We want a small hand-cranked downrigger for people who troll from open boats and rental skiffs. It clamps to the transom with no drilling, lowers a 1.8 kg weight on a cable, and shows how deep the weight is. They need at least 40 m of cable, a reading they can set to zero at the waterline and trust to about 4 m, and no counting of turns to know which lap they're on. We expect to sell 12,000 a year. Weight and line release are sold separately, and the weight has to come off by hand.

Transoms are square-edged boards 25 to 50 mm thick. The cable should drop at least 200 mm behind the hull. It trails up to 50 degrees aft, and in a turn it goes up to 45 degrees to either side, so the outlet has to follow it. Weight plus drag is about 30 N, and it must stay at depth under that. If the weight catches the bottom, the cable must pay out before 90 N, however hard someone has tightened things, and everything else must stand 90 N. Each turn of the handle should bring in 250 mm or more, with no more than 30 N at the hand for the bare weight. People will lean on the handle, so allow 100 N there, and 4 N m on whatever tightens the clamp. Keep it under 1 kg without the weight. Our rod holder must bolt on: two 5 mm bolts, 34 mm apart.

It lives in salt water and sun and nobody will oil it. We have our own moulding presses and toolroom, plus presswork, turning, welding and assembly. Around us are the usual die casters, wire formers, rubber and foam moulders, platers, and hardware and rigging suppliers.

**Design reasoning**

**Cable, spool and handle**

The cable sets the spool. I take stranded stainless, 0.8 mm thick, in a stock 150 ft (45.7 m) length. It should break near 650 N, far above the 90 N snag. A 1.2 mm cable would be easier on the hands. But on a 90 mm barrel with a 13.8 mm groove, even 40 m of it builds up to 116 mm, and on a 120 mm spool the rounded lip uses up the last 2 mm of rim. The 0.8 mm cable builds to 104 mm.

With crank and spool locked one to one, a turn brings in 324 mm on the full spool and 285 mm on the bare barrel. A smaller spool with step-up gears would also do it, but it puts loaded gears in salt water. The weight pulls 18 N at 51.6 mm radius, and the grip sits at 61 mm, so the hand feels 18 × 51.6 / 61 = 15 N before friction.

The spool could stand on edge beside the frame or lie flat over the clamp. On edge, the handle needs its whole circle clear of the hull. I lay it flat on a vertical spindle, so the handle turns level above clamp and hull. The price is that the cable rises over the spool's upper rim on its way to the boom's tip, so that rim gets a 2 mm radius.

**Holding the hull**

The boom drops the cable about 250 mm behind the hull. It rises 24 degrees, which brings the snap to about 8 mm below the transom's top edge at full lift. A level boom's tip would be some 125 mm lower, with the snap out of easy reach.

At 90 N the boom tries to lever the clamp off. The fixed jaw's foot lies 24.5 mm below the screw, so the screw carries about 90 × 258 / 24.5 = 950 N under a plumb pull, and about 90 × 311 / 24.5 = 1140 N when the cable trails some 35 degrees aft. A 3/8 in stub Acme screw gives roughly 1.1 kN at 2 N m and 2.2 kN at 4 N m. An M10 thread would hold too, but the 38 mm of travel would take 25 turns instead of 12. Backed out hard, the screw would pull the pad's washer against the nut and load the pad's push-on ring, which about 0.5 N m could strip. So a 3 mm spring pin across the screw, behind the pad, stops on the nut first.

A stainless tube boom is the obvious alternative. At 25 × 1.5 mm and 300 mm long it weighs 0.27 kg, a quarter of the allowance, and still needs joints at both ends. I make jaws, deck, boom and head pivot as one moulding in 30% glass-filled nylon, a ribbed channel open below. The brass clamp nut and the spindle, a stock 3/8-24 stainless bolt, are moulded in. The nut bears on a closed 5 mm wall. Three keel ribs sit on the transom, and the corner at the fixed jaw is undercut so a square edge lies flat. Two 5.5 mm holes, 34 mm apart, take the rod holder.

**Letting go before something breaks**

A ratchet would hold the weight, but it would also hold a snag until something gave. A friction brake does both jobs. The knob on the spindle squeezes crank and spool down on a 3 mm cork friction pad, 50 mm outside and 20 mm inside, which runs on a stainless plate pegged to the deck.

A plain knob isn't safe. With 2 N m on it, the clamping force is about 2000 / (0.2 × 9.5) = 1050 N, and the cable then slips only at about 130 N. So three dished washers go under the knob, and the knob's closed brass insert stops on the spindle's tip while the stack still has 1.5 mm left to flat. The stack then presses with 450 N. At a friction of 0.35 and a mean radius of 18.6 mm that is 2.9 N m, or 57 N at the cable on the full spool and 65 N on the bare barrel. A stop 0.6 mm lower would double the wear that the pad can take, but it gives 540 N, and a friction of 0.41 would then hold the cable up to 90 N. Further tightening loads only insert and spindle. The washers also spread the setting over 1.1 turns, so the weight can be let down gently. A needle thrust bearing keeps the turning spool from dragging the knob.

The crank is pressed into the spool, and 36 serrations carry the torque. Both run on a split nylon liner on the bolt's plain shank. The grip turns on an 8 mm stainless pin. With 100 N at its outer end the pin sees 100 × 62 / 50 = 124 MPa.

**Reading depth off the cable**

Counting spool turns misleads, because a turn is worth 12% less at the bottom of the spool than at the top. I measure the cable itself, on a pulley of 36.7 mm effective diameter in the head. One lap of the dial must exceed the whole cable. Ordinary gear pairs at 5:1 give only 125:1 after three stages. Instead the pulley carries a double gear of 23 and 22 teeth round a fixed 24-tooth gear and a 23-tooth output gear. The output turns 1 − (24 × 22)/(23 × 23) = 1/529. One lap is 529 × 115.3 mm = 61 m, and 20 ticks make 3.05 m (10 ft) each. A wave washer lets the dial slip under the fingers for zeroing.

The head hangs on a 6 mm bar beside the boom, so the cable's pull swings it into line. At 90 N the two runs load it with 147 N. Shared by two forks about 8 mm from the bar's arms, that is 73 × 8 / 21 = 28 MPa in the bar. I estimate up to 44 MPa where the load is uneven, against about 95 for wet filled nylon. The loaded head leans a few degrees, so the cable's slot is 6.6 mm wide and set 2.3 mm off the seam.

**Making and assembling**

At 12,000 a year the plastic pieces are injection moulded. Spool and pulley need two slides each for their grooves. The head splits on the pivot bar, so bar seats, cable mouth and slot are half openings on the seam. Gears and pulley are acetal, which hardly swells in water; the grip is polypropylene for the same reason. Clamp screw, grip pin and the brass axle are headed, and the screw is then threaded and cross-drilled. Insert and nut are turned from brass bar, the brake plate is stamped, and the pad is die-cut. The rubber cushion that meets the head at full lift is compression moulded. Cable, bearings, springs, rings, spring pin, screws and snap swivel are bought. Nothing is sealed; head, spool and washer recess drain.

The frame leaves the mould with nut and spindle in place. Clamp screw with its knob, then cross pin, washer, pad and ring follow. Next come the brake plate, the wound spool with its crank, the dished washers, the bearing and the knob. The counter is built up on the left side plate, the two plates close round the bar with two screws, and the cable is threaded through and laced to its end fitting.

**Against the brief**

- Cable: met, 45.7 m.
- Retrieve: met, 285 mm at worst.
- Hand force: 15 N, estimated 23 N with friction, so met with the brake slackened. Against a fully tightened brake it is 63 N before that friction. There is no ratchet, so the user must hold the crank whenever he slackens the knob. Running back, it can strike his hand, so safe handling is missed: the crank must be held by a ratchet and drive the spool through the friction pad, and the pawl and a separate bearing for the crank are still to be worked out.
- Holding 30 N: met by calculation with a new pad, 57 N; an estimated 35 N after 0.6 mm of wear. Tolerances that leave the knob's stop too high use up the same 0.6 mm: 0.5 mm of them cuts a new pad's hold to about 40 N. Both together take 1.1 mm of the stack's 3 × 0.4 = 1.2 mm of squeeze, and 30 N is missed. So the stop must be set with shims at assembly and the pad given a wear limit; holding is to be tested on first pieces.
- Paying out before 90 N: 65 N by calculation, an estimated 84 N if tolerances let the stack go flat. Rubbing at the spool's rim and the pulley comes on top and could use up the margin, so this is to be tested, with the pad wet and dry. Friction of 0.41 instead of 0.35 alone gives 65 × 0.41 / 0.35 = 76 N. With a flat stack as well it is 84 × 0.41 / 0.35 = 98 N, a miss, so the shims must also keep the stack from going flat.
- Standing 90 N: pivot bar by calculation for a pull straight down, 44 MPa at worst against about 95. Boom, arms and head plates have no sum yet and must be worked out, also for a pull aft; the same pull to the side, in a turn, is to be tested. The cable's end holds by friction round its bends and must be pull-tested.
- 100 N on the handle: met in the pin, 124 MPa against a yield of about 205; arm to be tested.
- 4 N m on the clamp: an estimated 64 MPa at the keel's corners, to be proof-tested. Backed out as hard, the screw stops on its cross pin, at about 2200 / 8.7 = 250 MPa in shear, which spring-hard stainless bears, and the 4 N m never reaches the pad's ring.
- Transom: met, 23 to 55 mm.
- Drop behind hull: met, 250 mm.
- Trailing aft: an estimated 57 degrees before the cable touches the slot, to be tested.
- Sideways: missed on one side. The head swings over 60 degrees away from the boom but only about 12 towards it, and beyond that the cable rubs the slot. The pivot bar must stand further from the boom, by a distance to be worked out, which loads its arms and twists the boom more, so both must be calculated again for 90 N.
- Depth reading: one lap covers all the cable, with 3.05 m ticks, but the dial reads cable paid out. Depth to 4 m is therefore missed when the cable trails far: at 50 degrees, 40 m of straight cable reaches only 40 × cos 50° = 26 m down. Will you accept a dial that, at 40 m, is true to 4 m only up to about 25 degrees of trail? Slip of a wet cable on the pulley is to be tested.
- Weight off by hand: met, with the snap.
- Rod holder: met, 5.5 mm holes 34 mm apart.
- Mass: estimated 0.8 kg, to be weighed.
- Salt and sun: not shown. The thrust bearing's 420 steel rusts once its grease washes out, and the brass of nut, insert, axle and pad washer can lose its zinc. All need other metals, still to be chosen, and the plastics UV-stabilised grades; exposure to be tested. The liner has little play once pressed in, so first pieces must be checked for free running.

The model that follows doesn't yet have the ratchet, the wider-set pivot bar, the brake's shims or the changed materials. Please hold its release until all are in and the dial's reading is agreed.

design.py (build123d, millimetres) builds the pieces and their assembly, and ends with product, the parts list, where each made piece names the folder of its shop programs. Its other words: bodies: what moves as one, the first standing still; joins: how the copies of a body hold; joints: a tree, each at 0 in the pose drawn; stops: copies that meet at the end of a range; couples: gears, screws, belts and cables; cables: drawn only; order: each copy with the way it comes from, and how far; show: about six seconds of the product at work; stands: false if it is held, hung or bolted down; mounted: what a wall, door or bench holds; planet: wheels on a carrier; in_place: wound, tied or threaded where it sits; carries: the load of its use; yearly: how many are made in a year; spec: the ratings, loads, sizes and flows of such a product; turn: leaves its place by turning; lead: screwed in along its way. Part 1 of 2:

FILE: design.py
"""Manual clamp-on fishing downrigger with a friction brake and a swivel head that counts the depth."""
from math import acos, cos, degrees, pi, radians, sin, sqrt, tan

from build123d import *


DRAFT = 0.6
PLAY = 0.2  # running and slip fits of moulded pieces
CORNER = 0.8  # inside corners of mouldings
TIGHT = 0.1  # press fits in plastic
TOP = 101.5  # the spool's top face; heights of frame, spool and crank count from it

# Standard parts
THREAD, HEX = 9.525, 14.3  # 3/8 in, 9/16 in across flats
UNF = 25.4 / 24  # the spindle's pitch
ACME_PITCH, ACME_ANGLE, ACME_DEPTH, ACME_FLAT = 25.4 / 8, 29, 0.95, 1.35  # 3/8-8 stub Acme, on the clamp screw
BOLT_L, BOLT_THREAD, BOLT_HEAD = 50.8, 25.4, 6
LINER_D, LINER_WALL, LINER_L, LINER_FLANGE, LINER_T, LINER_SLIT = 11.1, 0.7, 13.5, 15.9, 0.8, 1  # split liner 3/8 x 9/16 in
THRUST_BORE, THRUST_D, THRUST_T = 9.6, 20.6, 3.6  # needle cage 3/8 x 13/16 x 5/64 in between two 1/32 in races
WASHER_D, WASHER_BORE, WASHER_T, WASHER_FREE, WASHER_H = 25, 12.2, 0.7, 1.6, 1.2  # dished, DIN 2093 C 25: 450 N with the knob on its stop
WAVE_BORE, WAVE_D, WAVE_T, WAVE_FREE, WAVE_H = 8.2, 14, 0.1, 1.1, 0.6  # wave washer under the dial, 7 N as fitted
PIN_D, RING_D, RING_T, RING_H = 6, 12, 0.3, 0.9  # push-on rings and all that they hold on
PAD_WASHER_BORE, PAD_WASHER_D, PAD_WASHER_T = 6.4, 12, 1.6  # ISO 7089 M6
SCREW_D, SCREW_L, SCREW_HEAD_D, SCREW_HEAD_H = 2.9, 13, 5.5, 2.4
CABLE_D, CABLE_L = 0.8, 45700

# Frame: clamp
RIB, FRAME_WALL, JAW_WALL = 4, 2.5, 3.5
DECK_Z, DECK_HALF, NEST_R = -24, 25, 61.5
FLARE_X, FLARE_L = -59, 13  # where the web widens into the deck
THROAT_Z, THROAT_R = -45, 12
KEEL_Z, KEEL_R, KEEL_RIB, KEEL_RIB_X, KEEL_INNER, KEEL_OUTER = -55, 18, 4.5, -35, 8.3, 12.6  # three deep ribs that carry the clamp's force and sit on the transom
UNDERCUT_X, UNDERCUT_Z, UNDERCUT_A, UNDERCUT_B = -59, -61, 10, 7  # an oval in the corner of keel and fixed jaw
FIXED_X, FIXED_T, FIXED_Z = -62, 15, -98.5  # fixed jaw: face, thickness at its foot, foot
JAW_X, JAW_T, JAW_Z, JAW_LEAN, JAW_PLATE = 12.5, 15, -84, 10, 2.3  # the same of the screw jaw
CLAMP_Z, NUT_BLOCK_Z, CHANNEL_HALF = -74, -62, 8
NUT_X, NUT_HEX, NUT_T, NUT_BORE, NUT_CHAMFER = 12.3, 15.9, 10.5, 7.8, 1  # of 5/8 in hexagon bar
JAW_HOLE = 11.5  # for the clamp screw; it leaves a land on the nut's back on which the mould shuts
NUT = Plane.YZ.shift_origin((0, 0, CLAMP_Z))
BOLT_Z, SOCKET_HEX, SOCKET_Z = -31, 19.5, -38.5
SAVERS, SAVER_W = [(-60, 18, 10.5, DECK_Z, DECK_Z - 2.5), (-9, 9, 10.5, DECK_Z, DECK_Z - 11), (15, 25.5, 8, JAW_Z, JAW_Z + 2.5)], 3  # slots that core out thick junctions: x0, x1, y, z0, z1
PEG_X, PEG_D, PEG_H = 31, 5, 1.4  # hold the clutch plate
# Frame: boom; s runs along it, and the pivot bar lies beside its tip
RISE, BOOM_Z, FLANGE_T, SHOULDER, SHOULDER_R = 24, -32.5, 4.2, 27, 4
BOOM = Plane((0, 0, BOOM_Z), (-cos(radians(RISE)), 0, sin(radians(RISE))), (sin(radians(RISE)), 0, cos(radians(RISE))))
FLANGE = [(55, 26), (146, 10.5, 60)]  # s, half width, corner radius
NOSE = [(326.5, 7.8, 1), (326.5, 17, 5), (337, 17, 5), (339.5, -7.6, 12)]  # it curls towards the front arm
NOSE_X, NOSE_R, WEB_BOW = -298, 4.7, 3700  # the web in plan: nose, and radius of its hollow sides
BELLY = [(FIXED_X - FIXED_T, FIXED_Z), (-108, -56), (-162, -1), (-310, 86)]
BOOM_RIBS = [FIXED_X - 1, -88, -122, -162, -200, -238, -274, NOSE_X - 3]
HOLDER_HOLES, HOLDER_D = [(-104, -1), (-100, -35)], 5.5
BAR_Y, BAR_D, ARM_HALF = 21, 6, 2.8
NECK_S, NECK_L = 296.5, 27
BAR_COLLAR_D, BAR_COLLAR_T = 9, 2  # inside the head's neck
ARMS = [[(278, 4), (285.5, 4), (292, 25, 2.5), (285, 25, 2.5)], [(324.5, 4), (333.5, 4), (335, 25, 2.5), (328, 25, 2.5), (328, 8)]]
GUSSETS, GUSSET_T, GUSSET_H = [(284.5, 289), (329.5, 331.5)], 4.5, 9  # under the arms: s at the web and at the bar

# Clamp screw and pad
SHOULDER_X, PAD_D, PAD_T, PAD_RECESS = 4, 22, 7, 3
PAD_X = SHOULDER_X - PAD_WASHER_T - PAD_T
TIP_L, THREAD_L, RELIEF_L, ROD_L, CENTRE_L = 8, 60, 5, 85, 2  # from the shoulder
STOP_PIN_D, STOP_PIN_BORE, STOP_PIN_L, STOP_PIN_Z = 3.1, 1.9, 14, 3  # 3 mm spring pin as fitted, behind the shoulder: it stops on the nut and spares the pad's ring
CLAMP_KNOB_X, SKIRT_L, SPIGOT_D, SPIGOT_L, COLLAR_D, COLLAR_H = 83, 17.5, 15.5, 8.5, 20, 0.8

# Knobs
KNOB_HUB_D, KNOB_T, WING_R, WING_W, KNOB_WALL, KNOB_RIBS, RIB_DEPTH = 27, 9.5, 27.5, 9.5, 2.4, 30, 0.5
KNOB_Z, KNOB_NECK_D, DOME_D, DOME_H = 22.5, 17, 15, 2.8
INSERT_D, INSERT_FLANGE, INSERT_T, INSERT_LEAD = 12.6, 15.5, 1, 3.5
INSERT_END_D, INSERT_END_T, INSERT_RELIEF_D, INSERT_RELIEF_L = 12, 2, 9.8, 4  # its closed end, and the thread's relief inside it

# Spool and brake
SPOOL_D, SPOOL_T, SPOOL_WALL, RIM_R = 120, 21, 3.2, 0.6
RIM_LIP_R = 2  # the rising cable runs over the upper rim
BARREL_D, CUP_D, SPOOL_RIBS, SPOOL_RIB_T, ANCHOR_D, ANCHOR_Z = 90, 59, 8, 2.2, 2, -15.5
GROOVE_TAPER = 0.4
GROOVE_W = SPOOL_T - 2 * (SPOOL_WALL + GROOVE_TAPER)
COIL_R = sqrt(BARREL_D**2 / 4 + CABLE_L * CABLE_D**2 / (pi * GROOVE_W))
CLUTCH_D, CLUTCH_BORE, PLATE_T, LINING_T, DRAIN_D = 50, 20, 1, 3, 2.5
LINING_Z = DECK_Z + PLATE_T + LINING_T
PLATE = [(41, 0, 6), (0, 32, 24), (-41, 0, 6), (0, -32, 24)]
LUG_R, LUG_D, LUG_H, LUGS = 17.5, 4, 1.5, 4  # drive the clutch pad and leave half of it to wear
WASHER_Z, WASHERS = -1.6, 3  # stacked alternately in the crank's recess
INSERT_Z = WASHER_Z + WASHERS * WASHER_H + THRUST_T
INSERT_DEPTH = BOLT_Z + BOLT_L - INSERT_Z  # to the spindle's tip, which stops the knob
INSERT_L, INSERT_THREAD = INSERT_DEPTH + INSERT_END_T, INSERT_DEPTH - INSERT_RELIEF_L

# Crank and grip
HUB_D, HUB_TOP = 65, 2.5
HUB_Z, HUB_WALL, SEAT_Z = -2.8, 4.2, -5
SLEEVE_D, SLEEVE_Z = 16.5, -21.5  # pressed into the spool; its liner runs on the spindle's plain shank
SERRATION_R, SERRATION_DEPTH, SERRATIONS = 31.5, 1.4, 36
CRANK_R, CRANK_W, CRANK_RIB, CRANK_POCKET = 61, 22, 2, 1.2
CRANK_T, RAMP_X, RAMP_L, CRANK_Z = 6.2, 33, 19, 7
PROP_Y, PROP_T, PROP_R = 6.5, 2.6, 57  # two ribs stand the raised arm on the spool
POST_D, POST_H, SHANK_D, PIN_HEAD_D, PIN_HEAD_H = 12, 10, 8, 11, 1.8
GRIP_Z = CRANK_Z + CRANK_T - CRANK_POCKET + PLAY
GRIP_D, GRIP_FOOT_D, GRIP_L, GRIP_BAND, FLUTES = 22, 16.5, 72, 18, 24
CAP_D, CAP_RECESS_D, CAP_RECESS = 18.5, 14, 3
CAP_L, CAP_WALL, END_PLAY = 9.5, 1.6, 0.6

# Swivel head: origin on the pulley's axis, x towards the spool, y towards the pivot bar, the dial on +z
HEAD_R, HEAD_HALF, HEAD_WALL, NECK_HALF = 25, 9.5, 1.8, 9
PIVOT_Y, NECK_X, NECK_TOP = 31, 11, 40
EARS, EAR_R = [(-25.3, 3.5), (23.5, -14.5)], 4
SCREW_Z, PILOT_D, SPIGOT_EAR_D, SPIGOT_EAR_H = -6, 2.4, 5, 1.2
CHIN = [(-23.5, 0), (-21.5, -26.5), (-14.5, -26), (24.2, -18.4), (0, 0)]
LIP, LIP_R, HOOD = (-19.3, -26), 2.5, [(NECK_X, 26), (15, 23.5), (16, 17), (NECK_X, 17)]
MOUTH = (17, 22.4, -3.8, 1.6, 1.2)
SLOT_X, SLOT_L, SLOT_W, TRAIL = -13.8, 13, 6.6, 57  # the cable hangs plumb or trails so many degrees aft
SLOT_Z, SLOT_DRAFT = -2.3, 3  # off the seam, where the cable leaves the pulley's groove as the head leans under its pull
FORK_T, FORK_HALF, FORK_H = 2.2, 7, 3  # carry the head on its bar
POINTER_ANGLE, POINTER_R, POINTER_L, POINTER_H = 49, 16, 6, 1.2
ROOM_HALF = HEAD_HALF - HEAD_WALL
PULLEY_D, PULLEY_RIM_D, PULLEY_W, PULLEY_Z, PULLEY_WEB = 36.7, 39.1, 5.6, -1.8, 2
BOSS_D, PULLEY_FOOT, PULLEY_TOP = 9, -5.7, 1.2
PULLEY_DISH, HUB_COLLAR_D, ARBOR_COLLAR_D = 0.5, 7, 5.5  # the gears run on two collars, and their gates pass over the sunk web
GUIDE_R, GUIDE_T, GUIDE_LEAD, GUIDE_START, GUIDE_END = 19.9, 1.6, 17, 100, 160  # leads the cable round the pulley, and keeps it in the groove
DIAL_D, DIAL_FACE_D, DIAL_EYE_D, DIAL_Z, DIAL_TOP, DIAL_FOOT = 30, 22, 12, 10, 16, 1
TICKS, TICK_DEPTH, TICK_ANGLE = 20, 0.5, 3  # 10 ft each
DIAL_WALL, DIAL_BOSS_Z, AXLE_HEAD_H, SEAT_D, JOURNAL_D, JOURNAL_PLAY = 1.5, 10.8, 1.5, 5.4, 5, 0.15
DIAL_SEAT_Z = DIAL_TOP - AXLE_HEAD_H - DIAL_WALL
AXLE_COLLAR_D = 8  # carries dial and wave washer; the push-on ring seats on its shoulder, which is dished like the ring
RING_Z, RING_DISH = DIAL_SEAT_Z - WAVE_H, RING_H - RING_T

# Counter: the pulley rolls the intermediate gear round a fixed gear and the reduction gear, 529 to 1
MODULE, SHIFT, PRESSURE, DEDENDUM, BACKLASH = 0.5, 0.25, 20, 1.4, 0.06
FIXED_TEETH, UPPER_TEETH, LOWER_TEETH, REDUCTION_TEETH = 24, 23, 22, 23
COUNT = 1 - FIXED_TEETH * LOWER_TEETH / (UPPER_TEETH * REDUCTION_TEETH)
CENTRES, ARBOR_D, GEAR_Z, GEAR_GAP = 11.5, 3.5, 4.6, 0.5  # GEAR_Z parts the two meshes
REDUCTION_GAP = 1  # under the upper row: twice the end play of pulley, intermediate gear and axle together
ARBOR_TIP_D = 2.5  # arbor and bore are stepped, so that the intermediate gear goes on one way only

# Cable end: heights from EYE, where the cable leaves the head's slot
EYE = (-16.5, -26.7, PULLEY_Z)
CUSHION_Z, CUSHION_L, CUSHION_TOP_D, CUSHION_D = -2.3, 18.4, 10.5, 16.5
PASSAGE_D = 1.5  # for the cable
TERM_Z, TERM_L, TERM_TOP_W, TERM_W, TERM_T = -10, 29, 7, 13.4, 4
HOOK_GROOVE, EDGE_R = 0.5, 0.4  # seat the cable, which carries the swivel
HOOK_T, HOOK_GATE, THIMBLE_R, WINDOW_W, WINDOW_H, WINDOW_X, WINDOW_Z, TERM_HOLES = 1.8, 1.1, 2.6, 1.8, 5, 2.4, -32, (4.3, -36.5)
HOOK_Z = TERM_Z - TERM_L
WIRE_D, SWIVEL_EYE_R, SWIVEL_D, SWIVEL_L = 1.4, 3.6, 6, 8
SNAP_EYE_R, SNAP_L, SNAP_W = 4, 41, 6.4

SWING, CRANK_ANGLE, KNOB_ANGLE, CLAMP_ANGLE, HANG_ANGLE = 28, 80, -45, 15, 45

UP = (Align.CENTER, Align.CENTER, Align.MIN)


def lean(height, angle=DRAFT):
    return height * tan(radians(angle))


def polar(r, angle):
    return r * cos(radians(angle)), r * sin(radians(angle))


def outline(points):
    """A face through points; a third number rounds that corner."""
    face = Face(Wire.make_polygon([point[:2] for point in points]))
    for x, y, radius in (point for point in points if point[2:]):
        face = face.fillet_2d(radius, face.vertices().sort_by_distance((x, y))[:1])
    return face


def revolved(points, angle=360, mode=Mode.ADD):
    """Revolves a section of (r, z) points about z."""
    return revolve(Plane.XZ * outline(points), Axis.Z, angle, mode=mode)


def post(d, z0, z1, at=(0, 0), mode=Mode.ADD, draft=0):
    """A round boss, pin or hole of diameter d at z0; draft narrows it towards z1."""
    section = Plane.XZ * outline([(0, z0), (d / 2, z0), (d / 2 - lean(abs(z1 - z0), draft), z1), (0, z1)])
    return add(Pos(at) * Solid.revolve(section, 360, Axis.Z), mode=mode)


def prism(face, z0, z1, draft=0, plane=Plane.XY, mode=Mode.ADD):
    """Extrudes a face from z0 to z1; draft narrows it towards z1."""
    solid = Solid.extrude(face.faces()[0], (0, 0, z1 - z0))
    if draft:
        solid = solid.draft(solid.faces().sort_by(Axis.Z)[1:-1], Plane.XY if z1 > z0 else -Plane.XY, draft)
    return add(plane.offset(z0) * solid, mode=mode)


def rectangle(x0, x1, y0, y1, *radius):
    return outline([(x, y, *radius) for x, y in ((x0, y0), (x1, y0), (x1, y1), (x0, y1))])


def hexagon(size, z0, z1, mode=Mode.ADD, plane=Plane.XY, draft=0):
    prism(outline([polar(size / sqrt(3), 60 * k) for k in range(6)]), z0, z1, draft, plane, mode)


def fluted(r, depth, count):
    return Face(Wire([Edge.make_three_point_arc(*(polar(r - depth * (j % 2), 180 * (2 * k + j) / count) for j in range(3))) for k in range(count)]))


def acme_groove(r, width, r_open, z, turns):
    """Cuts a right-handed groove that is width wide at radius r and opens towards r_open; it starts on +x at z."""
    wide = width / 2 + lean(abs(r_open - r), ACME_ANGLE / 2)
    section = Plane.XZ * outline([(r, -width / 2), (r_open, -wide), (r_open, wide), (r, width / 2)])
    turn = Solid.sweep(section, Edge.make_helix(ACME_PITCH, ACME_PITCH, r), is_frenet=True)
    for k in range(turns):
        add(Pos(Z=z + k * ACME_PITCH) * turn, mode=Mode.SUBTRACT)


def gear(teeth, shift):
    """Involute teeth, the first on +x."""
    pitch, pressure = MODULE * teeth / 2, radians(PRESSURE)
    base, root, tip = pitch * cos(pressure), pitch + MODULE * (shift - DEDENDUM), pitch + MODULE * (shift + 1)
    start = max(base, root)
    involute = lambda a: tan(a) - a
    half = lambda r: degrees((pi / 2 + 2 * shift * tan(pressure) - BACKLASH / MODULE) / teeth + involute(pressure) - involute(acos(min(base / r, 1))))
    edges = []
    for k in range(teeth):
        point = lambda r, side, ahead=0: polar(r, 360 * (k + ahead) / teeth + side * half(r))
        for side in (-1, 1):
            edges.append(Edge.make_three_point_arc(*(point(r, side) for r in (start, (2 * start + tip) / 3, tip))))
            if base > root:
                edges.append(Edge.make_line(point(root, side), point(base, side)))
        edges += [Edge.make_line(point(tip, -1), point(tip, 1)), Edge.make_line(point(root, 1), point(root, -1, 1))]
    return Face(Wire.combine(edges)[0])


def web_half(x, z=FIXED_Z):
    return NOSE_R + (x - NOSE_X) ** 2 / (2 * WEB_BOW) + lean(z - FIXED_Z)


def jaw_back(z):
    return JAW_X + JAW_T + lean(z - JAW_Z, JAW_LEAN)


def gable(half, ridge, z):
    """An outline between a level line at z and a hexagon's corner at ridge."""
    eaves = ridge - lean(half, 30)
    return outline([(-half, z), (half, z), (half, eaves), (0, ridge), (-half, eaves)])


def jaw_pockets():
    """The room between the screw jaw's four ribs, and the screw's hole."""
    floor, back, roof, low = JAW_X + JAW_PLATE, jaw_back(DECK_Z) + RIB, DECK_Z - RIB, JAW_Z - RIB
    with BuildPart() as pockets:
        for side in (1, -1):
            prism(rectangle(side * (CHANNEL_HALF + RIB), side * (DECK_HALF - RIB + 0.4), low, roof), back, floor, DRAFT, Plane.YZ)
        prism(gable(CHANNEL_HALF, NUT_BLOCK_Z, roof), back, floor, DRAFT, Plane.YZ)
        prism(rectangle(-CHANNEL_HALF, CHANNEL_HALF, low, roof), back, JAW_X + JAW_T + 0.3, DRAFT, Plane.YZ)
        prism(Pos(0, CLAMP_Z) * Face(Wire.make_circle(JAW_HOLE / 2 + 0.2)), back, NUT_X + NUT_T, DRAFT, Plane.YZ)
    return pockets.part


def throat(z, radius, corner=()):
    """The room between the jaws, up to z; radius is the corner at the screw jaw."""
    low = FIXED_Z - 5
    return outline([(JAW_X - lean(low - JAW_Z), low), (JAW_X - lean(z - JAW_Z), z, radius), (FIXED_X + lean(z - FIXED_Z), z, *corner), (FIXED_X + lean(low - FIXED_Z), low)])


def undercut(mode=Mode.ADD):
    """The corner at the fixed jaw is rounded inside the jaw, so that a square-edged transom lies flat on jaw and keel"""
    oval = lambda y: Plane.XZ.offset(-y) * Pos(UNDERCUT_X, UNDERCUT_Z) * Wire.make_ellipse(UNDERCUT_A - lean(y), UNDERCUT_B - lean(y))
    add(Solid.make_loft([oval(-DECK_HALF), oval(KEEL_OUTER + 2)], ruled=True), mode=mode)


def nest(mode=Mode.ADD):
    """The room that the spool takes out of the boom's root."""
    post(2 * NEST_R, DECK_Z, -DECK_Z, mode=mode, draft=-DRAFT)

def make_frame():
    high, deck_end = BOOM_Z + lean(-BELLY[-1][0], RISE), jaw_back(DECK_Z) + 2
    with BuildPart() as frame:
        # Web and deck: one drafted body
        with BuildSketch() as plan:
            with BuildLine():
                side = TangentArc(*((x, web_half(x, high)) for x in (NOSE_X, FLARE_X)), tangent=(1, 0))
                deck = DECK_HALF + lean(high - JAW_Z)
                Polyline(side @ 1, (FLARE_X + FLARE_L, deck), (deck_end + RIB, deck), (deck_end + RIB, 0))
                mirror(about=Plane.XZ)
                ThreePointArc(side @ 0, (NOSE_X - (side @ 0).Y, 0), (NOSE_X, -(side @ 0).Y))
            make_face()
        prism(plan.sketch, high, FIXED_Z - 1, DRAFT)
        with BuildSketch() as profile:
            with BuildLine():
                ThreePointArc(*BELLY[:3])
                Polyline(*BELLY[2:], (BELLY[-1][0], high), (FLARE_X + FLARE_L, BOOM_Z + lean(-FLARE_X - FLARE_L, RISE)), (0, DECK_Z),
                         (jaw_back(DECK_Z), DECK_Z), (jaw_back(JAW_Z), JAW_Z), (0, JAW_Z), (0, FIXED_Z), BELLY[0])
            make_face()
            add(throat(KEEL_Z, KEEL_R), mode=Mode.SUBTRACT)
        prism(profile.sketch, -2 * DECK_HALF, 2 * DECK_HALF, plane=Plane.XZ, mode=Mode.INTERSECT)
        # Flange along the top of the boom
        flange = prism(outline(FLANGE + NOSE + [(s, -y, *r) for s, y, *r in FLANGE[::-1]]), 0, FLANGE_T, SHOULDER, mode=Mode.PRIVATE).solid()
        add(BOOM * flange.fillet(SHOULDER_R, flange.faces().sort_by(Axis.Z)[-1].edges().sort_by(Axis.X)[1:]))
        nest(Mode.SUBTRACT)
        body = frame.part
        # Pivot bar on two arms; two half collars, square on the side that leaves the mould, locate the head
        for arm in ARMS:
            for side in (1, -1):
                prism(outline(arm), 0, side * ARM_HALF, SHOULDER, BOOM)
        for root, tip in GUSSETS:
            brace = lambda s, y, half: BOOM * Wire.make_polygon([(root - half, 2), (root + half, 2), (s + half, y), (s - half, y)])
            add(Solid.make_loft([brace(tip, BAR_Y + 2, GUSSET_T / 2), Pos(Z=-GUSSET_H) * brace(root + (tip - root) / 7, 5, GUSSET_T / 2 - 0.5)], ruled=True))
        s0, s1, r, inset = NECK_S, NECK_S + NECK_L, BAR_D / 2, HEAD_WALL + FORK_T + 1.5 * PLAY
        add(BOOM * Pos(0, BAR_Y) * Solid.revolve(outline([(s0 - 8.4, 0), (s0 - 6.4, r), (s1 + 7.4, r), (s1 + 9.4, 0)]), 360, Axis.X))
        collar = outline([(0, 0), (0, BAR_COLLAR_D / 2), (-BAR_COLLAR_T, BAR_COLLAR_D / 2), (-BAR_COLLAR_T - lean(BAR_COLLAR_D / 2, SHOULDER), 0)])
        for s, turn in ((s1 - inset, 0), (s0 + inset, 180)):
            add(BOOM * Pos(s, BAR_Y) * Rot(Y=turn) * Solid.revolve(collar, 180, Axis.X))
        # The boom is a ribbed channel, open below
        for x0, x1 in zip(BOOM_RIBS, BOOM_RIBS[1:]):
            low = next((z0 + (z1 - z0) * (x0 - a) / (b - a) for (a, z0), (b, z1) in zip(BELLY, BELLY[1:]) if a >= x0 > b), FIXED_Z) - 2
            ends = [(x, web_half(x, low) - (JAW_WALL if x > BOOM_RIBS[1] + RIB else FRAME_WALL)) for x in (x0 - FRAME_WALL / 2, x1 + FRAME_WALL / 2)]
            pocket = prism(outline(ends + [(x, -y) for x, y in ends[::-1]]), low, BOOM_Z + lean(-x1, RISE) + RIB, DRAFT, mode=Mode.PRIVATE)
            add(pocket.solid().split(BOOM.offset(1), Keep.BOTTOM), mode=Mode.SUBTRACT)
        # Pockets under the deck leave the keel's ribs
        low, roof, outer = KEEL_Z - KEEL_R - 2, DECK_Z - RIB + 0.5, DECK_HALF - RIB + 1
        x0, x1 = FIXED_X + lean(low - FIXED_Z), JAW_X - lean(low - JAW_Z)
        prism(rectangle(x0, x1, -KEEL_INNER, KEEL_INNER), low, roof, DRAFT, mode=Mode.SUBTRACT)
        arch = prism(throat(THROAT_Z, THROAT_R, [THROAT_R]), -2 * DECK_HALF, 2 * DECK_HALF, plane=Plane.XZ, mode=Mode.PRIVATE)
        for side in (1, -1):
            add(arch & prism(rectangle(x0 - RIB, x1 + RIB, side * KEEL_OUTER, side * (DECK_HALF + RIB)), low, roof, DRAFT, mode=Mode.PRIVATE), mode=Mode.SUBTRACT)
            prism(outline([(x1, side * KEEL_OUTER), (x1, side * outer), (FLARE_X + FLARE_L + 0.5, side * outer), (FLARE_X + 2, side * KEEL_OUTER)]), low, roof, DRAFT, mode=Mode.SUBTRACT)
        rib = body & prism(rectangle(BOOM_RIBS[1], JAW_X + 1, -KEEL_RIB / 2 - 0.6, KEEL_RIB / 2 + 0.6), BOOM_Z + lean(-BOOM_RIBS[1], RISE) + RIB, FIXED_Z - 1, DRAFT, mode=Mode.PRIVATE)
        rise = [(KEEL_RIB_X, FIXED_Z), (JAW_X + 2, FIXED_Z), (JAW_X + 2, SOCKET_Z), (-SOCKET_HEX / 2, SOCKET_Z), (KEEL_RIB_X, KEEL_Z)]
        add(rib - prism(outline(rise), -KEEL_INNER, KEEL_INNER, plane=Plane.XZ, mode=Mode.PRIVATE))  # the middle rib rises to the spindle's socket
        undercut(Mode.SUBTRACT)
        # The deck is moulded round the spindle's head; a pin that backs the head leaves a hole
        hexagon(SOCKET_HEX, DECK_Z - 1, SOCKET_Z, draft=DRAFT)
        hexagon(HEX, BOLT_Z, BOLT_Z - BOLT_HEAD, Mode.SUBTRACT)
        post(THREAD, DECK_Z, BOLT_Z, mode=Mode.SUBTRACT)
        post(HEX - 2, SOCKET_Z, BOLT_Z - BOLT_HEAD, mode=Mode.SUBTRACT)
        for x in (PEG_X, -PEG_X):
            post(PEG_D, DECK_Z, DECK_Z + PEG_H, (x, 0), draft=DRAFT)
        # Screw jaw: the room between its ribs
        add(jaw_pockets(), mode=Mode.SUBTRACT)
        # The jaw is moulded round the nut, so that the wall behind it has no free edge
        hexagon(NUT_HEX, NUT_X, NUT_X + NUT_T, Mode.SUBTRACT, NUT)
        # Slots core out the deck under the spool, and the jaw's foot beside the nut
        for x0, x1, y, z0, z1 in SAVERS:
            for side in (1, -1):
                prism(rectangle(x0, x1, side * y - SAVER_W / 2, side * y + SAVER_W / 2, 1), z0, z1, DRAFT, mode=Mode.SUBTRACT)
        # Holes for a rod holder
        with Locations(Plane.XZ), Locations(*HOLDER_HOLES):
            Cylinder(HOLDER_D / 2, 2 * DECK_HALF, mode=Mode.SUBTRACT)
    return frame.part


SCREW_SECTION = [(0, CENTRE_L - TIP_L), (lean(CENTRE_L, 30), -TIP_L), (PIN_D / 2 - 0.5, -TIP_L), (PIN_D / 2, 0.5 - TIP_L), (PIN_D / 2, 0), (THREAD / 2 - 0.6, 0), (THREAD / 2, 0.6), (THREAD / 2, ROD_L), (0, ROD_L)]


def make_clamp_screw():
    """The shoulder that pushes washer and pad is at z = 0; the end in the knob is knurled."""
    root = THREAD / 2 - ACME_DEPTH
    with BuildPart() as screw:
        revolved(SCREW_SECTION)
        acme_groove(root, ACME_FLAT, THREAD / 2 + 0.3, -ACME_PITCH, round(THREAD_L / ACME_PITCH) + 2)
        revolved([(root - 0.1, THREAD_L), (THREAD, THREAD_L), (THREAD, THREAD_L + RELIEF_L), (root - 0.1, THREAD_L + RELIEF_L)], mode=Mode.SUBTRACT)  # the thread is cut, not rolled
        with Locations((0, 0, STOP_PIN_Z)):
            Cylinder((STOP_PIN_D - TIGHT / 2) / 2, 2 * THREAD, rotation=(90, 0, 0), mode=Mode.SUBTRACT)
    return screw.part


def make_clamp_pad():
    with BuildPart() as pad:
        r, recess = PAD_D / 2, RING_D / 2 + 0.5
        revolved([(recess, 0), (r, 0), (r - lean(3, 2), 3), (recess + 1, PAD_T - 1.5), (recess - 1, PAD_T), (PIN_D / 2 + PLAY / 2, PAD_T),
                  (PIN_D / 2 + PLAY / 2, PAD_RECESS), (recess - 0.1, PAD_RECESS, 0.5)])
    return pad.part


def knob_body():
    """Hub and three wings, cored from behind; the face is at z = 0."""
    with BuildPart() as knob:
        with BuildSketch() as plan:
            Circle(KNOB_HUB_D / 2)
            with PolarLocations(WING_R / 2, 3):
                Rectangle(WING_R, WING_W)
            fillet(vertices(), 1.5)
        prism(plan.sketch, -KNOB_T, 0, DRAFT)
        fillet(knob.faces().sort_by(Axis.Z)[-1].edges(), 0.8)
        for k in range(3):
            pocket = rectangle(KNOB_HUB_D / 2 + 0.5, WING_R - KNOB_WALL, KNOB_WALL - WING_W / 2, WING_W / 2 - KNOB_WALL, 1)
            prism(Rot(Z=120 * k) * pocket, -KNOB_T, -KNOB_WALL, 2, mode=Mode.SUBTRACT)
    return knob.part


def knob_recess(d, z):
    """The ring that is cored out of a knob's hub round a sleeve of diameter d, from z up"""
    r, slope = KNOB_HUB_D / 2 - KNOB_WALL + 0.4, lean(-KNOB_WALL - z)
    revolved([(d / 2 - slope, z), (r, z), (r - slope, -KNOB_WALL, CORNER), (d / 2, -KNOB_WALL, CORNER)], mode=Mode.SUBTRACT)


def ribbed(d, z0, z1, foot_d=None, count=KNOB_RIBS):
    """A ribbed spigot that narrows from z0 to z1."""
    foot_d = foot_d or d - 2 * lean(abs(z1 - z0), 2)
    add(Solid.make_loft([(Pos(Z=z) * fluted(size / 2, RIB_DEPTH * size / d, count)).outer_wire() for size, z in ((d, z0), (foot_d, z1))], ruled=True))


def make_clamp_knob():
    with BuildPart() as knob:
        add(knob_body())
        post(KNOB_HUB_D - 0.8, -KNOB_T, -SKIRT_L, draft=DRAFT)
        knob_recess(SPIGOT_D, -SKIRT_L)
        post(SPIGOT_D + 2, -SKIRT_L, -KNOB_T, mode=Mode.SUBTRACT)
        post(COLLAR_D, 0, COLLAR_H)
        ribbed(SPIGOT_D + 0.4, COLLAR_H, SPIGOT_L)
        post(THREAD, -KNOB_T, SHOULDER_X + ROD_L - CLAMP_KNOB_X, mode=Mode.SUBTRACT)
    return knob.part


def make_knob_insert():
    """Tapped 3/8-24 UNF, knurled outside; its flange bears on the thrust bearing, and its closed end stops on the spindle's tip."""
    with BuildPart() as insert:
        r = THREAD / 2
        revolved([(r, 0), (INSERT_FLANGE / 2, 0), (INSERT_FLANGE / 2, INSERT_T), (INSERT_D / 2, INSERT_T), (INSERT_D / 2, INSERT_THREAD), (r, INSERT_THREAD)])
        post(INSERT_END_D, INSERT_THREAD, INSERT_L)
        post(INSERT_RELIEF_D, INSERT_THREAD, INSERT_DEPTH, mode=Mode.SUBTRACT)
    return insert.part


def make_spool_knob():
    """The dome covers the insert's closed end."""
    foot, r, dome = INSERT_Z - KNOB_Z, INSERT_END_D / 2 - 1, (DOME_D**2 / 4 + DOME_H**2) / (2 * DOME_H)
    with BuildPart() as knob:
        add(knob_body())
        add(Pos(Z=DOME_H - dome) * Solid.make_sphere(dome).split(Plane.XY.offset(dome - DOME_H)))
        knob_recess(KNOB_NECK_D + 0.8, -KNOB_T)
        ribbed(KNOB_NECK_D + 0.3, -KNOB_T, foot + INSERT_T)
        post(INSERT_D - TIGHT, foot, foot + INSERT_THREAD + PLAY, mode=Mode.SUBTRACT)
        post(INSERT_END_D + 2 * PLAY, foot + INSERT_THREAD, foot + INSERT_L + PLAY, mode=Mode.SUBTRACT, draft=1)
        post(INSERT_D + 2 * PLAY, foot, foot + INSERT_LEAD, mode=Mode.SUBTRACT, draft=2)
        revolved([(0, foot + INSERT_L), (r, foot + INSERT_L), (r - 1, 0.2), (0, 1)], mode=Mode.SUBTRACT)
    return knob.part


def make_spool():
    rim, barrel, cup, wall = SPOOL_D / 2, BARREL_D / 2, CUP_D / 2, SPOOL_WALL
    flange, floor, hub, slope = wall - SPOOL_T, LINING_Z + wall - 0.4, SLEEVE_D / 2 + wall, lean(SPOOL_T - wall)
    with BuildPart() as spool:
        revolved([(0, -SPOOL_T), (rim, -SPOOL_T), (rim, flange, RIM_R), (barrel, flange + GROOVE_TAPER, CORNER), (barrel, -wall - GROOVE_TAPER, CORNER), (rim, -wall, RIM_LIP_R), (rim, 0), (0, 0)])
        # Seat of the crank: hub, root of the arm, serrations
        post(HUB_D + 3 * PLAY, 0, HUB_Z - PLAY, mode=Mode.SUBTRACT)
        prism(outline(crank_side(-PLAY)[:3] + [(0, CRANK_Z)]), -CRANK_W / 2 - 2 * PLAY, CRANK_W / 2 + 2 * PLAY, plane=Plane.XZ, mode=Mode.SUBTRACT)
        prism(fluted(SERRATION_R + PLAY, SERRATION_DEPTH, SERRATIONS), 0, SEAT_Z, mode=Mode.SUBTRACT)
        # Cored from above round the hub and from below inside the barrel
        revolved([(hub, SEAT_Z), (cup, SEAT_Z), (cup - slope, floor, CORNER), (hub + slope, floor, CORNER)], mode=Mode.SUBTRACT)
        revolved([(cup + wall, -SPOOL_T), (barrel - wall + 0.4, -SPOOL_T), (barrel - wall + 0.4 - slope, -wall, CORNER),
                  (cup + wall - SEAT_Z, -wall, CORNER), (cup + wall + slope, SEAT_Z - wall, CORNER)], mode=Mode.SUBTRACT)
        for k in range(SPOOL_RIBS):
            turn = Rot(Z=360 * (k + 0.5) / SPOOL_RIBS)
            prism(turn * rectangle(hub - 1, cup + 1, -SPOOL_RIB_T / 2, SPOOL_RIB_T / 2), floor, SEAT_Z, DRAFT)
            prism(turn * rectangle(cup + 2.8, barrel - 2, -SPOOL_RIB_T / 2, SPOOL_RIB_T / 2), HUB_Z - PLAY, -SPOOL_T, DRAFT)
            post(DRAIN_D, floor + CORNER, -SPOOL_T, polar(cup - DRAIN_D + 0.2, 360 * k / SPOOL_RIBS), Mode.SUBTRACT)
        # Seat and lugs of the clutch pad, bore for the crank's sleeve
        post(CLUTCH_D + 2 * PLAY, -SPOOL_T, LINING_Z, mode=Mode.SUBTRACT)
        for k in range(LUGS):
            post(LUG_D, LINING_Z, LINING_Z - LUG_H, polar(LUG_R, 360 * k / LUGS))
        post(SLEEVE_D - TIGHT, SEAT_Z, LINING_Z, mode=Mode.SUBTRACT, draft=DRAFT)
        prism(Pos(0, ANCHOR_Z) * Face(Wire.make_circle(ANCHOR_D / 2)), wall + 1 - barrel, -barrel - 1, plane=Plane.YZ, mode=Mode.SUBTRACT)  # the cable is tied off through this hole
    return spool.part


def make_clutch_plate():
    with BuildPart() as plate:
        with BuildSketch():
            add(outline(PLATE))
            Circle(CLUTCH_BORE / 2, mode=Mode.SUBTRACT)
            with PolarLocations(PEG_X, 2):
                Circle(PEG_D / 2 + PLAY, mode=Mode.SUBTRACT)
        extrude(amount=PLATE_T)
    return plate.part


def make_clutch_pad():
    with BuildPart() as pad:
        with BuildSketch():
            Circle(CLUTCH_D / 2)
            Circle(CLUTCH_BORE / 2, mode=Mode.SUBTRACT)
            with PolarLocations(LUG_R, LUGS):
                Circle(LUG_D / 2, mode=Mode.SUBTRACT)
        extrude(amount=LINING_T)
    return pad.part


def crank_side(up):
    """The line of the arm's underside, raised by up."""
    back, end = lean(up, 14), CRANK_R + CRANK_W
    return [(0, HUB_Z + up), (RAMP_X - back, HUB_Z + up), (RAMP_X + RAMP_L - back, CRANK_Z + up), (end, CRANK_Z + up)]


def make_crank():
    top, floor = CRANK_Z + CRANK_T, CRANK_T - CRANK_POCKET
    with BuildPart() as crank:
        with BuildSketch() as plan, Locations(((CRANK_R + HUB_D / 2 - 4) / 2, 0)):
            SlotCenterToCenter(CRANK_R - HUB_D / 2 + 4, CRANK_W + 2 * lean(top - HUB_Z))
        prism(plan.sketch, HUB_Z, top, DRAFT)
        prism(outline(crank_side(0) + crank_side(CRANK_T)[:1:-1] + [(RAMP_X - 3.2, HUB_TOP), (0, HUB_TOP)]), -CRANK_W, CRANK_W, plane=Plane.XZ, mode=Mode.INTERSECT)
        # Two channels leave three ribs, and run round the foot of the grip
        with BuildSketch() as channels:
            add(plan.sketch)
            offset(amount=-CRANK_RIB)
            Circle(HUB_D / 2 - 0.5, mode=Mode.SUBTRACT)
            Rectangle(2 * (CRANK_R - GRIP_FOOT_D / 2 - 0.5), CRANK_RIB, mode=Mode.SUBTRACT)
        above = prism(outline(crank_side(floor) + [(CRANK_R + CRANK_W, top), (0, top)]), -CRANK_W, CRANK_W, plane=Plane.XZ, mode=Mode.PRIVATE)
        add(prism(channels.sketch, HUB_Z, top, mode=Mode.PRIVATE) & above, mode=Mode.SUBTRACT)
        post(HUB_D, HUB_Z, HUB_TOP, draft=DRAFT)
        prism(fluted(SERRATION_R, SERRATION_DEPTH, SERRATIONS), HUB_Z, SEAT_Z + PLAY)
        post(CUP_D - 5, SEAT_Z, HUB_TOP - HUB_WALL, mode=Mode.SUBTRACT, draft=2)
        post(WASHER_D + 7, HUB_TOP - HUB_WALL, SEAT_Z, draft=2)
        post(WASHER_D + 3 * PLAY, HUB_TOP, WASHER_Z, mode=Mode.SUBTRACT, draft=2)
        # Sleeve and drains of the washer's seat
        post(SLEEVE_D, SEAT_Z, SLEEVE_Z, draft=DRAFT)
        post(LINER_D - TIGHT / 2, SLEEVE_Z, SLEEVE_Z + LINER_L, mode=Mode.SUBTRACT)
        post(LINER_D + 1, WASHER_Z, SLEEVE_Z + LINER_L, mode=Mode.SUBTRACT, draft=2)
        for angle in (0, 90):
            post(DRAIN_D, HUB_TOP, SEAT_Z, polar(WASHER_D / 2, angle), Mode.SUBTRACT, 1)
        # Props under the arm, post for the grip
        under = prism(outline(crank_side(1) + [(CRANK_R + CRANK_W, HUB_Z)]), -CRANK_W, CRANK_W, plane=Plane.XZ, mode=Mode.PRIVATE)
        for y in (PROP_Y, -PROP_Y):
            add(under & prism(rectangle(RAMP_X, PROP_R, y - PROP_T / 2, y + PROP_T / 2), CRANK_Z + 1, TIGHT, DRAFT, mode=Mode.PRIVATE))
        post(POST_D, CRANK_Z + floor, CRANK_Z + floor + POST_H, (CRANK_R, 0), draft=DRAFT)
        post(SHANK_D - TIGHT / 2, CRANK_Z, top + POST_H, (CRANK_R, 0), Mode.SUBTRACT)
        post(PIN_HEAD_D + 2 * PLAY, CRANK_Z, CRANK_Z + PIN_HEAD_H, (CRANK_R, 0), Mode.SUBTRACT)
    return crank.part


PIN_L = GRIP_Z + GRIP_L - CRANK_Z - PIN_HEAD_H
PIN_SECTION = [(0, -PIN_HEAD_H), (PIN_HEAD_D / 2 - 0.3, -PIN_HEAD_H), (PIN_HEAD_D / 2, 0.3 - PIN_HEAD_H), (PIN_HEAD_D / 2, 0), (SHANK_D / 2, 0),
               (SHANK_D / 2, PIN_L - CAP_L - 4), (PIN_D / 2, PIN_L - CAP_L - 1.5), (PIN_D / 2, PIN_L - 0.4), (PIN_D / 2 - 0.4, PIN_L), (0, PIN_L)]


def make_grip_pin():
    """Knurled under its head, where it is pressed into the crank."""
    with BuildPart() as pin:
        revolved(PIN_SECTION)
    return pin.part

def make_grip():
    band, seat, bore, r = GRIP_L - GRIP_BAND, GRIP_L - CAP_L, POST_D / 2 + PLAY / 2, CAP_D / 2
    with BuildPart() as grip:
        post(GRIP_D, GRIP_L, band, draft=1)
        ribbed(GRIP_D - 0.8, band, 0, GRIP_FOOT_D, FLUTES)
        revolved([(0, 0), (bore, 0), (bore + lean(POST_H), POST_H), (r - 1.1, band), (r - 0.9, seat), (r - lean(CAP_L), seat), (r, GRIP_L), (0, GRIP_L)], mode=Mode.SUBTRACT)
    return grip.part

def make_grip_cap():
    """The grip's upper bearing, pressed in down to its seat; the push-on ring lies in its recess."""
    r, bore, roof = CAP_D / 2 + TIGHT, (PIN_D + PLAY) / 2, -CAP_RECESS - 2
    with BuildPart() as cap:
        revolved([(r, 0), (r - lean(CAP_L), -CAP_L), (r - CAP_WALL + 0.2, -CAP_L), (r - CAP_WALL, roof, CORNER), (bore + CAP_WALL, roof, CORNER),
                  (bore + CAP_WALL - 0.2, -CAP_L), (bore + lean(CAP_L - CAP_RECESS), -CAP_L), (bore, -CAP_RECESS), (CAP_RECESS_D / 2 - 0.1, -CAP_RECESS, 0.5), (CAP_RECESS_D / 2, 0)])
    return cap.part


def head_outline():
    with BuildSketch() as plan:
        Circle(HEAD_R)
        add(outline([(NECK_X, 0), (NECK_X, NECK_TOP), (NECK_X - NECK_L, NECK_TOP), (NECK_X - NECK_L, 0)]))
        add(outline(HOOD[::-1]))
        (x0, y0), (x1, y1) = CHIN[2:4]
        add(outline([(x0, y0), (x0, -2 * HEAD_R), (x1, -2 * HEAD_R), (x1, y1)]), mode=Mode.SUBTRACT)
        add(outline(CHIN))
    return plan.sketch


def head_room(wall):
    with BuildSketch() as room:
        add(head_outline())
        offset(amount=-wall, kind=Kind.INTERSECTION)
        with Locations(*EARS):
            Circle(EAR_R - 0.2 + wall - HEAD_WALL, mode=Mode.SUBTRACT)
    return room.sketch


def head_openings():
    """Seats of the pivot bar, the cable's mouth and its slot: all are split on the seam."""
    with BuildPart() as openings:
        with Locations((NECK_X - NECK_L / 2, PIVOT_Y)):
            Cylinder(BAR_D / 2 + PLAY, NECK_L + 2, rotation=(0, 90, 0))
        prism(rectangle(*MOUTH), NECK_X - 4, HEAD_R - 2, plane=Plane.YZ)
        for z in (SLOT_Z - SLOT_W / 2, SLOT_Z + SLOT_W / 2):
            prism(rectangle(SLOT_X - SLOT_L / 2, SLOT_X + SLOT_L / 2, EYE[1] - 4, EYE[1] + 5), 0, z, SLOT_DRAFT)
            prism(Rot(Z=RISE - TRAIL) * rectangle(-PULLEY_D / 2 - CABLE_D, 4, -1.5 * HEAD_R, -HEAD_R / 4), 0, z, SLOT_DRAFT)
    return openings.part


def head_shell():
    """What both side plates share; the seam is at z = 0."""
    with BuildPart() as shell:
        with BuildSketch() as plan:
            add(head_outline())
            with Locations(*EARS):
                Circle(EAR_R)
            with Locations(LIP):
                Circle(LIP_R)
        prism(plan.sketch, 0, HEAD_HALF, DRAFT)
        with BuildSketch() as neck:
            add(rectangle(-HEAD_R, HEAD_R, HEAD_R / 2, NECK_TOP))
            Circle(HEAD_R - 0.3, mode=Mode.SUBTRACT)
        prism(neck.sketch, NECK_HALF, HEAD_HALF, mode=Mode.SUBTRACT)
        prism(head_room(HEAD_WALL), 0, ROOM_HALF, DRAFT, mode=Mode.SUBTRACT)
    return shell.part


def make_left_plate():
    with BuildPart() as plate:
        add(head_shell() - head_openings())
        tip, base = POINTER_R, POINTER_R + POINTER_L
        prism(Rot(Z=POINTER_ANGLE) * outline([(tip, 0), (base, -POINTER_L / 2), (base, POINTER_L / 2)]), HEAD_HALF, HEAD_HALF + POINTER_H)
        # Fixed gear, bearing of the axle, screw holes
        prism(gear(FIXED_TEETH, -SHIFT), ROOM_HALF, GEAR_Z + GEAR_GAP)
        post(BOSS_D, HEAD_HALF, DIAL_BOSS_Z, draft=2)
        post(PIN_D + JOURNAL_PLAY, GEAR_Z, DIAL_BOSS_Z, mode=Mode.SUBTRACT)
        for ear in EARS:
            post(SPIGOT_EAR_D, 0, -SPIGOT_EAR_H, ear)
            post(PILOT_D, -SPIGOT_EAR_H, ROOM_HALF, ear, Mode.SUBTRACT, DRAFT)
    return plate.part


def make_right_plate():
    with BuildPart() as plate:
        add(head_shell().mirror(Plane.XY) - head_openings())
        # Two forks reach across the seam, so that the bar's load can't prise the plates apart
        for wall, way in ((NECK_X - HEAD_WALL, -1), (NECK_X - NECK_L + HEAD_WALL, 1)):
            prism(rectangle(wall - way * 0.5, wall + way * (FORK_T + lean(ROOM_HALF)), PIVOT_Y - FORK_HALF - lean(ROOM_HALF), NECK_TOP - 1), -ROOM_HALF, 0, DRAFT)
            for side in (1, -1):
                prism(rectangle(wall + way * PLAY, wall + way * FORK_T, PIVOT_Y + side * (BAR_D + PLAY) / 2, PIVOT_Y + side * FORK_HALF), 0, FORK_H, 2 * DRAFT)
        with Locations((NECK_X - NECK_L / 2, PIVOT_Y)):
            Cylinder((BAR_D + PLAY) / 2, NECK_L, rotation=(0, 90, 0), mode=Mode.SUBTRACT)
        # Guide from the mouth to the slot, bearing of the axle, seats of the screws
        with BuildSketch() as guide:
            with BuildLine():
                arc = CenterArc((0, 0), GUIDE_R + GUIDE_T / 2, GUIDE_END, GUIDE_START - GUIDE_END)
                PolarLine(arc @ 1, GUIDE_LEAD, direction=arc % 1)
                offset(amount=GUIDE_T / 2)
            make_face()
        prism(guide.sketch, -ROOM_HALF, 0, DRAFT)
        post(BOSS_D, -ROOM_HALF, PULLEY_FOOT - PLAY, draft=2)
        post(JOURNAL_D + JOURNAL_PLAY, PULLEY_FOOT, -HEAD_HALF, mode=Mode.SUBTRACT)
        for ear in EARS:
            post(SPIGOT_EAR_D + PLAY, 0, -SPIGOT_EAR_H - PLAY, ear, Mode.SUBTRACT)
            post(SCREW_D + 0.3, 0, SCREW_Z, ear, Mode.SUBTRACT)
            post(SCREW_HEAD_D + 0.4, -HEAD_HALF, SCREW_Z, ear, Mode.SUBTRACT, 1)
    return plate.part


AXLE_SECTION = [(0, PLAY - HEAD_HALF), (JOURNAL_D / 2 - 0.4, PLAY - HEAD_HALF), (JOURNAL_D / 2, PLAY + 0.4 - HEAD_HALF), (JOURNAL_D / 2, PULLEY_TOP + PLAY), (SEAT_D / 2, PULLEY_TOP + PLAY + 0.4),
                (SEAT_D / 2, GEAR_Z + GEAR_GAP - PLAY), (PIN_D / 2, GEAR_Z + GEAR_GAP - PLAY), (PIN_D / 2, RING_Z - RING_DISH), (AXLE_COLLAR_D / 2, RING_Z - RING_DISH / 2),
                (AXLE_COLLAR_D / 2, DIAL_TOP - AXLE_HEAD_H), (DIAL_EYE_D / 2 - PLAY, DIAL_TOP - AXLE_HEAD_H),
                (DIAL_EYE_D / 2 - PLAY, DIAL_TOP - 0.3), (DIAL_EYE_D / 2 - PLAY - 0.3, DIAL_TOP), (0, DIAL_TOP)]


def make_pulley_bearing():
    """The axle: it lies in both plates and carries the pulley, the reduction gear on a knurl, and the dial under its head."""
    with BuildPart() as axle:
        revolved(AXLE_SECTION)
    return axle.part


def make_pulley():
    rim, root, z0, z1 = PULLEY_RIM_D / 2, (PULLEY_D - CABLE_D) / 2, PULLEY_Z - PULLEY_W / 2, PULLEY_Z + PULLEY_W / 2
    web = z1 - PULLEY_DISH
    with BuildPart() as pulley:
        revolved([(0, web), (root - 1 - PULLEY_DISH, web), (root - 1, z1), (rim, z1), (rim, z1 - 1), (root, PULLEY_Z + CABLE_D / 2), (root, PULLEY_Z - CABLE_D / 2),
                  (rim, z0 + 1), (rim, z0), (root - PULLEY_WEB + 0.2, z0), (root - PULLEY_WEB, web - PULLEY_WEB), (0, web - PULLEY_WEB)])
        post(BOSS_D, web, PULLEY_FOOT, draft=DRAFT)
        post(HUB_COLLAR_D, web, PULLEY_TOP)
        post(JOURNAL_D + JOURNAL_PLAY, PULLEY_TOP, PULLEY_FOOT, mode=Mode.SUBTRACT)
        post(ARBOR_COLLAR_D, web, PULLEY_TOP, (CENTRES, 0))
        post(ARBOR_D, z1, GEAR_Z, (CENTRES, 0))
        post(ARBOR_TIP_D, GEAR_Z, ROOM_HALF - GEAR_GAP, (CENTRES, 0))
    return pulley.part


def make_intermediate_gear():
    with BuildPart() as wheel:
        prism(gear(LOWER_TEETH, SHIFT), PULLEY_TOP + PLAY / 2, GEAR_Z)
        prism(gear(UPPER_TEETH, -SHIFT), GEAR_Z, ROOM_HALF - PLAY)
        post(ARBOR_D + JOURNAL_PLAY, PULLEY_TOP, GEAR_Z + GEAR_GAP, mode=Mode.SUBTRACT)
        post(ARBOR_TIP_D + JOURNAL_PLAY, GEAR_Z, ROOM_HALF, mode=Mode.SUBTRACT)
    return wheel.part


def make_reduction_gear():
    with BuildPart() as wheel:
        prism(gear(REDUCTION_TEETH, SHIFT), PULLEY_TOP + PLAY, GEAR_Z - REDUCTION_GAP)
        post(BOSS_D, GEAR_Z - REDUCTION_GAP, GEAR_Z + GEAR_GAP - PLAY)
        post(SEAT_D - TIGHT, PULLEY_TOP, ROOM_HALF, mode=Mode.SUBTRACT)
    return wheel.part


def make_dial():
    """A wave washer presses it against the axle's head: it turns with the axle, and slips when it is set to zero."""
    r, face, eye, bore, roof = DIAL_D / 2, DIAL_FACE_D / 2, DIAL_EYE_D / 2, (AXLE_COLLAR_D + PLAY) / 2, DIAL_TOP - DIAL_WALL
    cone = lambda part, depth=0: (r + (face - r) * part - depth, DIAL_Z + DIAL_FOOT + (DIAL_TOP - DIAL_Z - DIAL_FOOT) * part)
    with BuildPart() as dial:
        revolved([(r, DIAL_Z), cone(0), cone(1), (eye, DIAL_TOP), (eye, DIAL_TOP - AXLE_HEAD_H), (bore, DIAL_TOP - AXLE_HEAD_H), (bore, DIAL_SEAT_Z),
                  (eye + 1, DIAL_SEAT_Z), (eye + DIAL_WALL, roof, 0.5), (face - 1.2, roof, CORNER), (r - 1.8, DIAL_Z)])
        tick = revolved([cone(0, TICK_DEPTH), cone(0.7, TICK_DEPTH), (cone(0.7, TICK_DEPTH)[0], DIAL_TOP), (r + 1, cone(0)[1])], TICK_ANGLE, Mode.PRIVATE)
        with PolarLocations(0, TICKS, -TICK_ANGLE / 2):
            add(tick, mode=Mode.SUBTRACT)
    return dial.part


def terminator_blank(less=0.0):
    """The terminator's tapered body; less makes the cushion's socket of it."""
    top, foot = TERM_TOP_W / 2 - less, TERM_W / 2 - less
    return Solid.make_loft([(Pos(Z=z) * rectangle(-w, w, less - TERM_T / 2, TERM_T / 2 - less)).outer_wire() for w, z in ((top, TERM_Z), (foot, HOOK_Z))], ruled=True)


def hook_groove():
    r, half = TERM_W / 2, CABLE_D / 2
    section = Plane.XZ * outline([(r - HOOK_GROOVE, -half), (r + HOOK_GROOVE, -2 * half), (r + HOOK_GROOVE, 2 * half), (r - HOOK_GROOVE, half)])
    return Pos(Z=HOOK_Z) * Rot(X=-90) * Solid.revolve(section, 180, Axis.Z)


def make_terminator():
    with BuildPart() as terminator:
        add(terminator_blank())
        with BuildSketch(Plane.XZ), Locations((0, HOOK_Z)):
            Circle(TERM_W / 2)
            Circle(TERM_W / 2 - HOOK_T, mode=Mode.SUBTRACT)
            Circle(THIMBLE_R)
            Rectangle(TERM_W, TERM_W, align=(Align.CENTER, Align.MIN), mode=Mode.SUBTRACT)
            with Locations((-TERM_W / 2, -HOOK_GATE / 2)):
                Rectangle(2 * HOOK_T + 1, HOOK_GATE, mode=Mode.SUBTRACT)  # the swivel's eye snaps through this gate
        extrude(amount=TERM_T / 2, both=True)
        add(hook_groove(), mode=Mode.SUBTRACT)
        with BuildSketch(Plane.XZ):
            with Locations((WINDOW_X, WINDOW_Z), (-WINDOW_X, WINDOW_Z)):
                RectangleRounded(WINDOW_W, WINDOW_H, EDGE_R)
            with Locations(TERM_HOLES, (-TERM_HOLES[0], TERM_HOLES[1])):
                Circle(PASSAGE_D / 2)
        extrude(amount=TERM_T, both=True, mode=Mode.SUBTRACT)
        fillet(terminator.edges(Select.LAST).filter_by(Plane.XZ), EDGE_R)
        prism(rectangle(-PASSAGE_D / 2 + 0.15, PASSAGE_D / 2 - 0.15, -CABLE_D / 2 - 0.1, TERM_T), TERM_Z, TERM_HOLES[1], mode=Mode.SUBTRACT)  # the cable comes down this groove
    return terminator.part


def make_cushion():
    with BuildPart() as cushion:
        revolved([(PASSAGE_D / 2, CUSHION_Z), (CUSHION_TOP_D / 2, CUSHION_Z), (CUSHION_D / 2, CUSHION_Z - CUSHION_L), (PASSAGE_D / 2, CUSHION_Z - CUSHION_L)])
        fillet(cushion.edges().filter_by(GeomType.CIRCLE).group_by(Axis.Z)[-1].sort_by(SortBy.RADIUS)[-1], 2)
        add(terminator_blank(2 * TIGHT), mode=Mode.SUBTRACT)
    return cushion.part


def make_spindle_bolt():
    with BuildPart() as bolt:
        hexagon(HEX, 0, -BOLT_HEAD)
        post(THREAD, 0, BOLT_L)
        chamfer(bolt.edges().sort_by(Axis.Z)[-1], 0.6)
    return bolt.part


def make_clamp_nut():
    with BuildPart() as nut:
        hexagon(NUT_HEX, 0, NUT_T)
        post(NUT_BORE, 0, NUT_T, mode=Mode.SUBTRACT)
        post(NUT_BORE + 2 * NUT_CHAMFER, NUT_T, NUT_T - 2 * NUT_CHAMFER, mode=Mode.SUBTRACT, draft=45)
        acme_groove(THREAD / 2 + PLAY / 2, ACME_FLAT + PLAY / 2, NUT_BORE / 2 - 0.3, (ACME_PITCH / 2 + SHOULDER_X - NUT_X) % ACME_PITCH - 2 * ACME_PITCH, 6)
    return nut.part
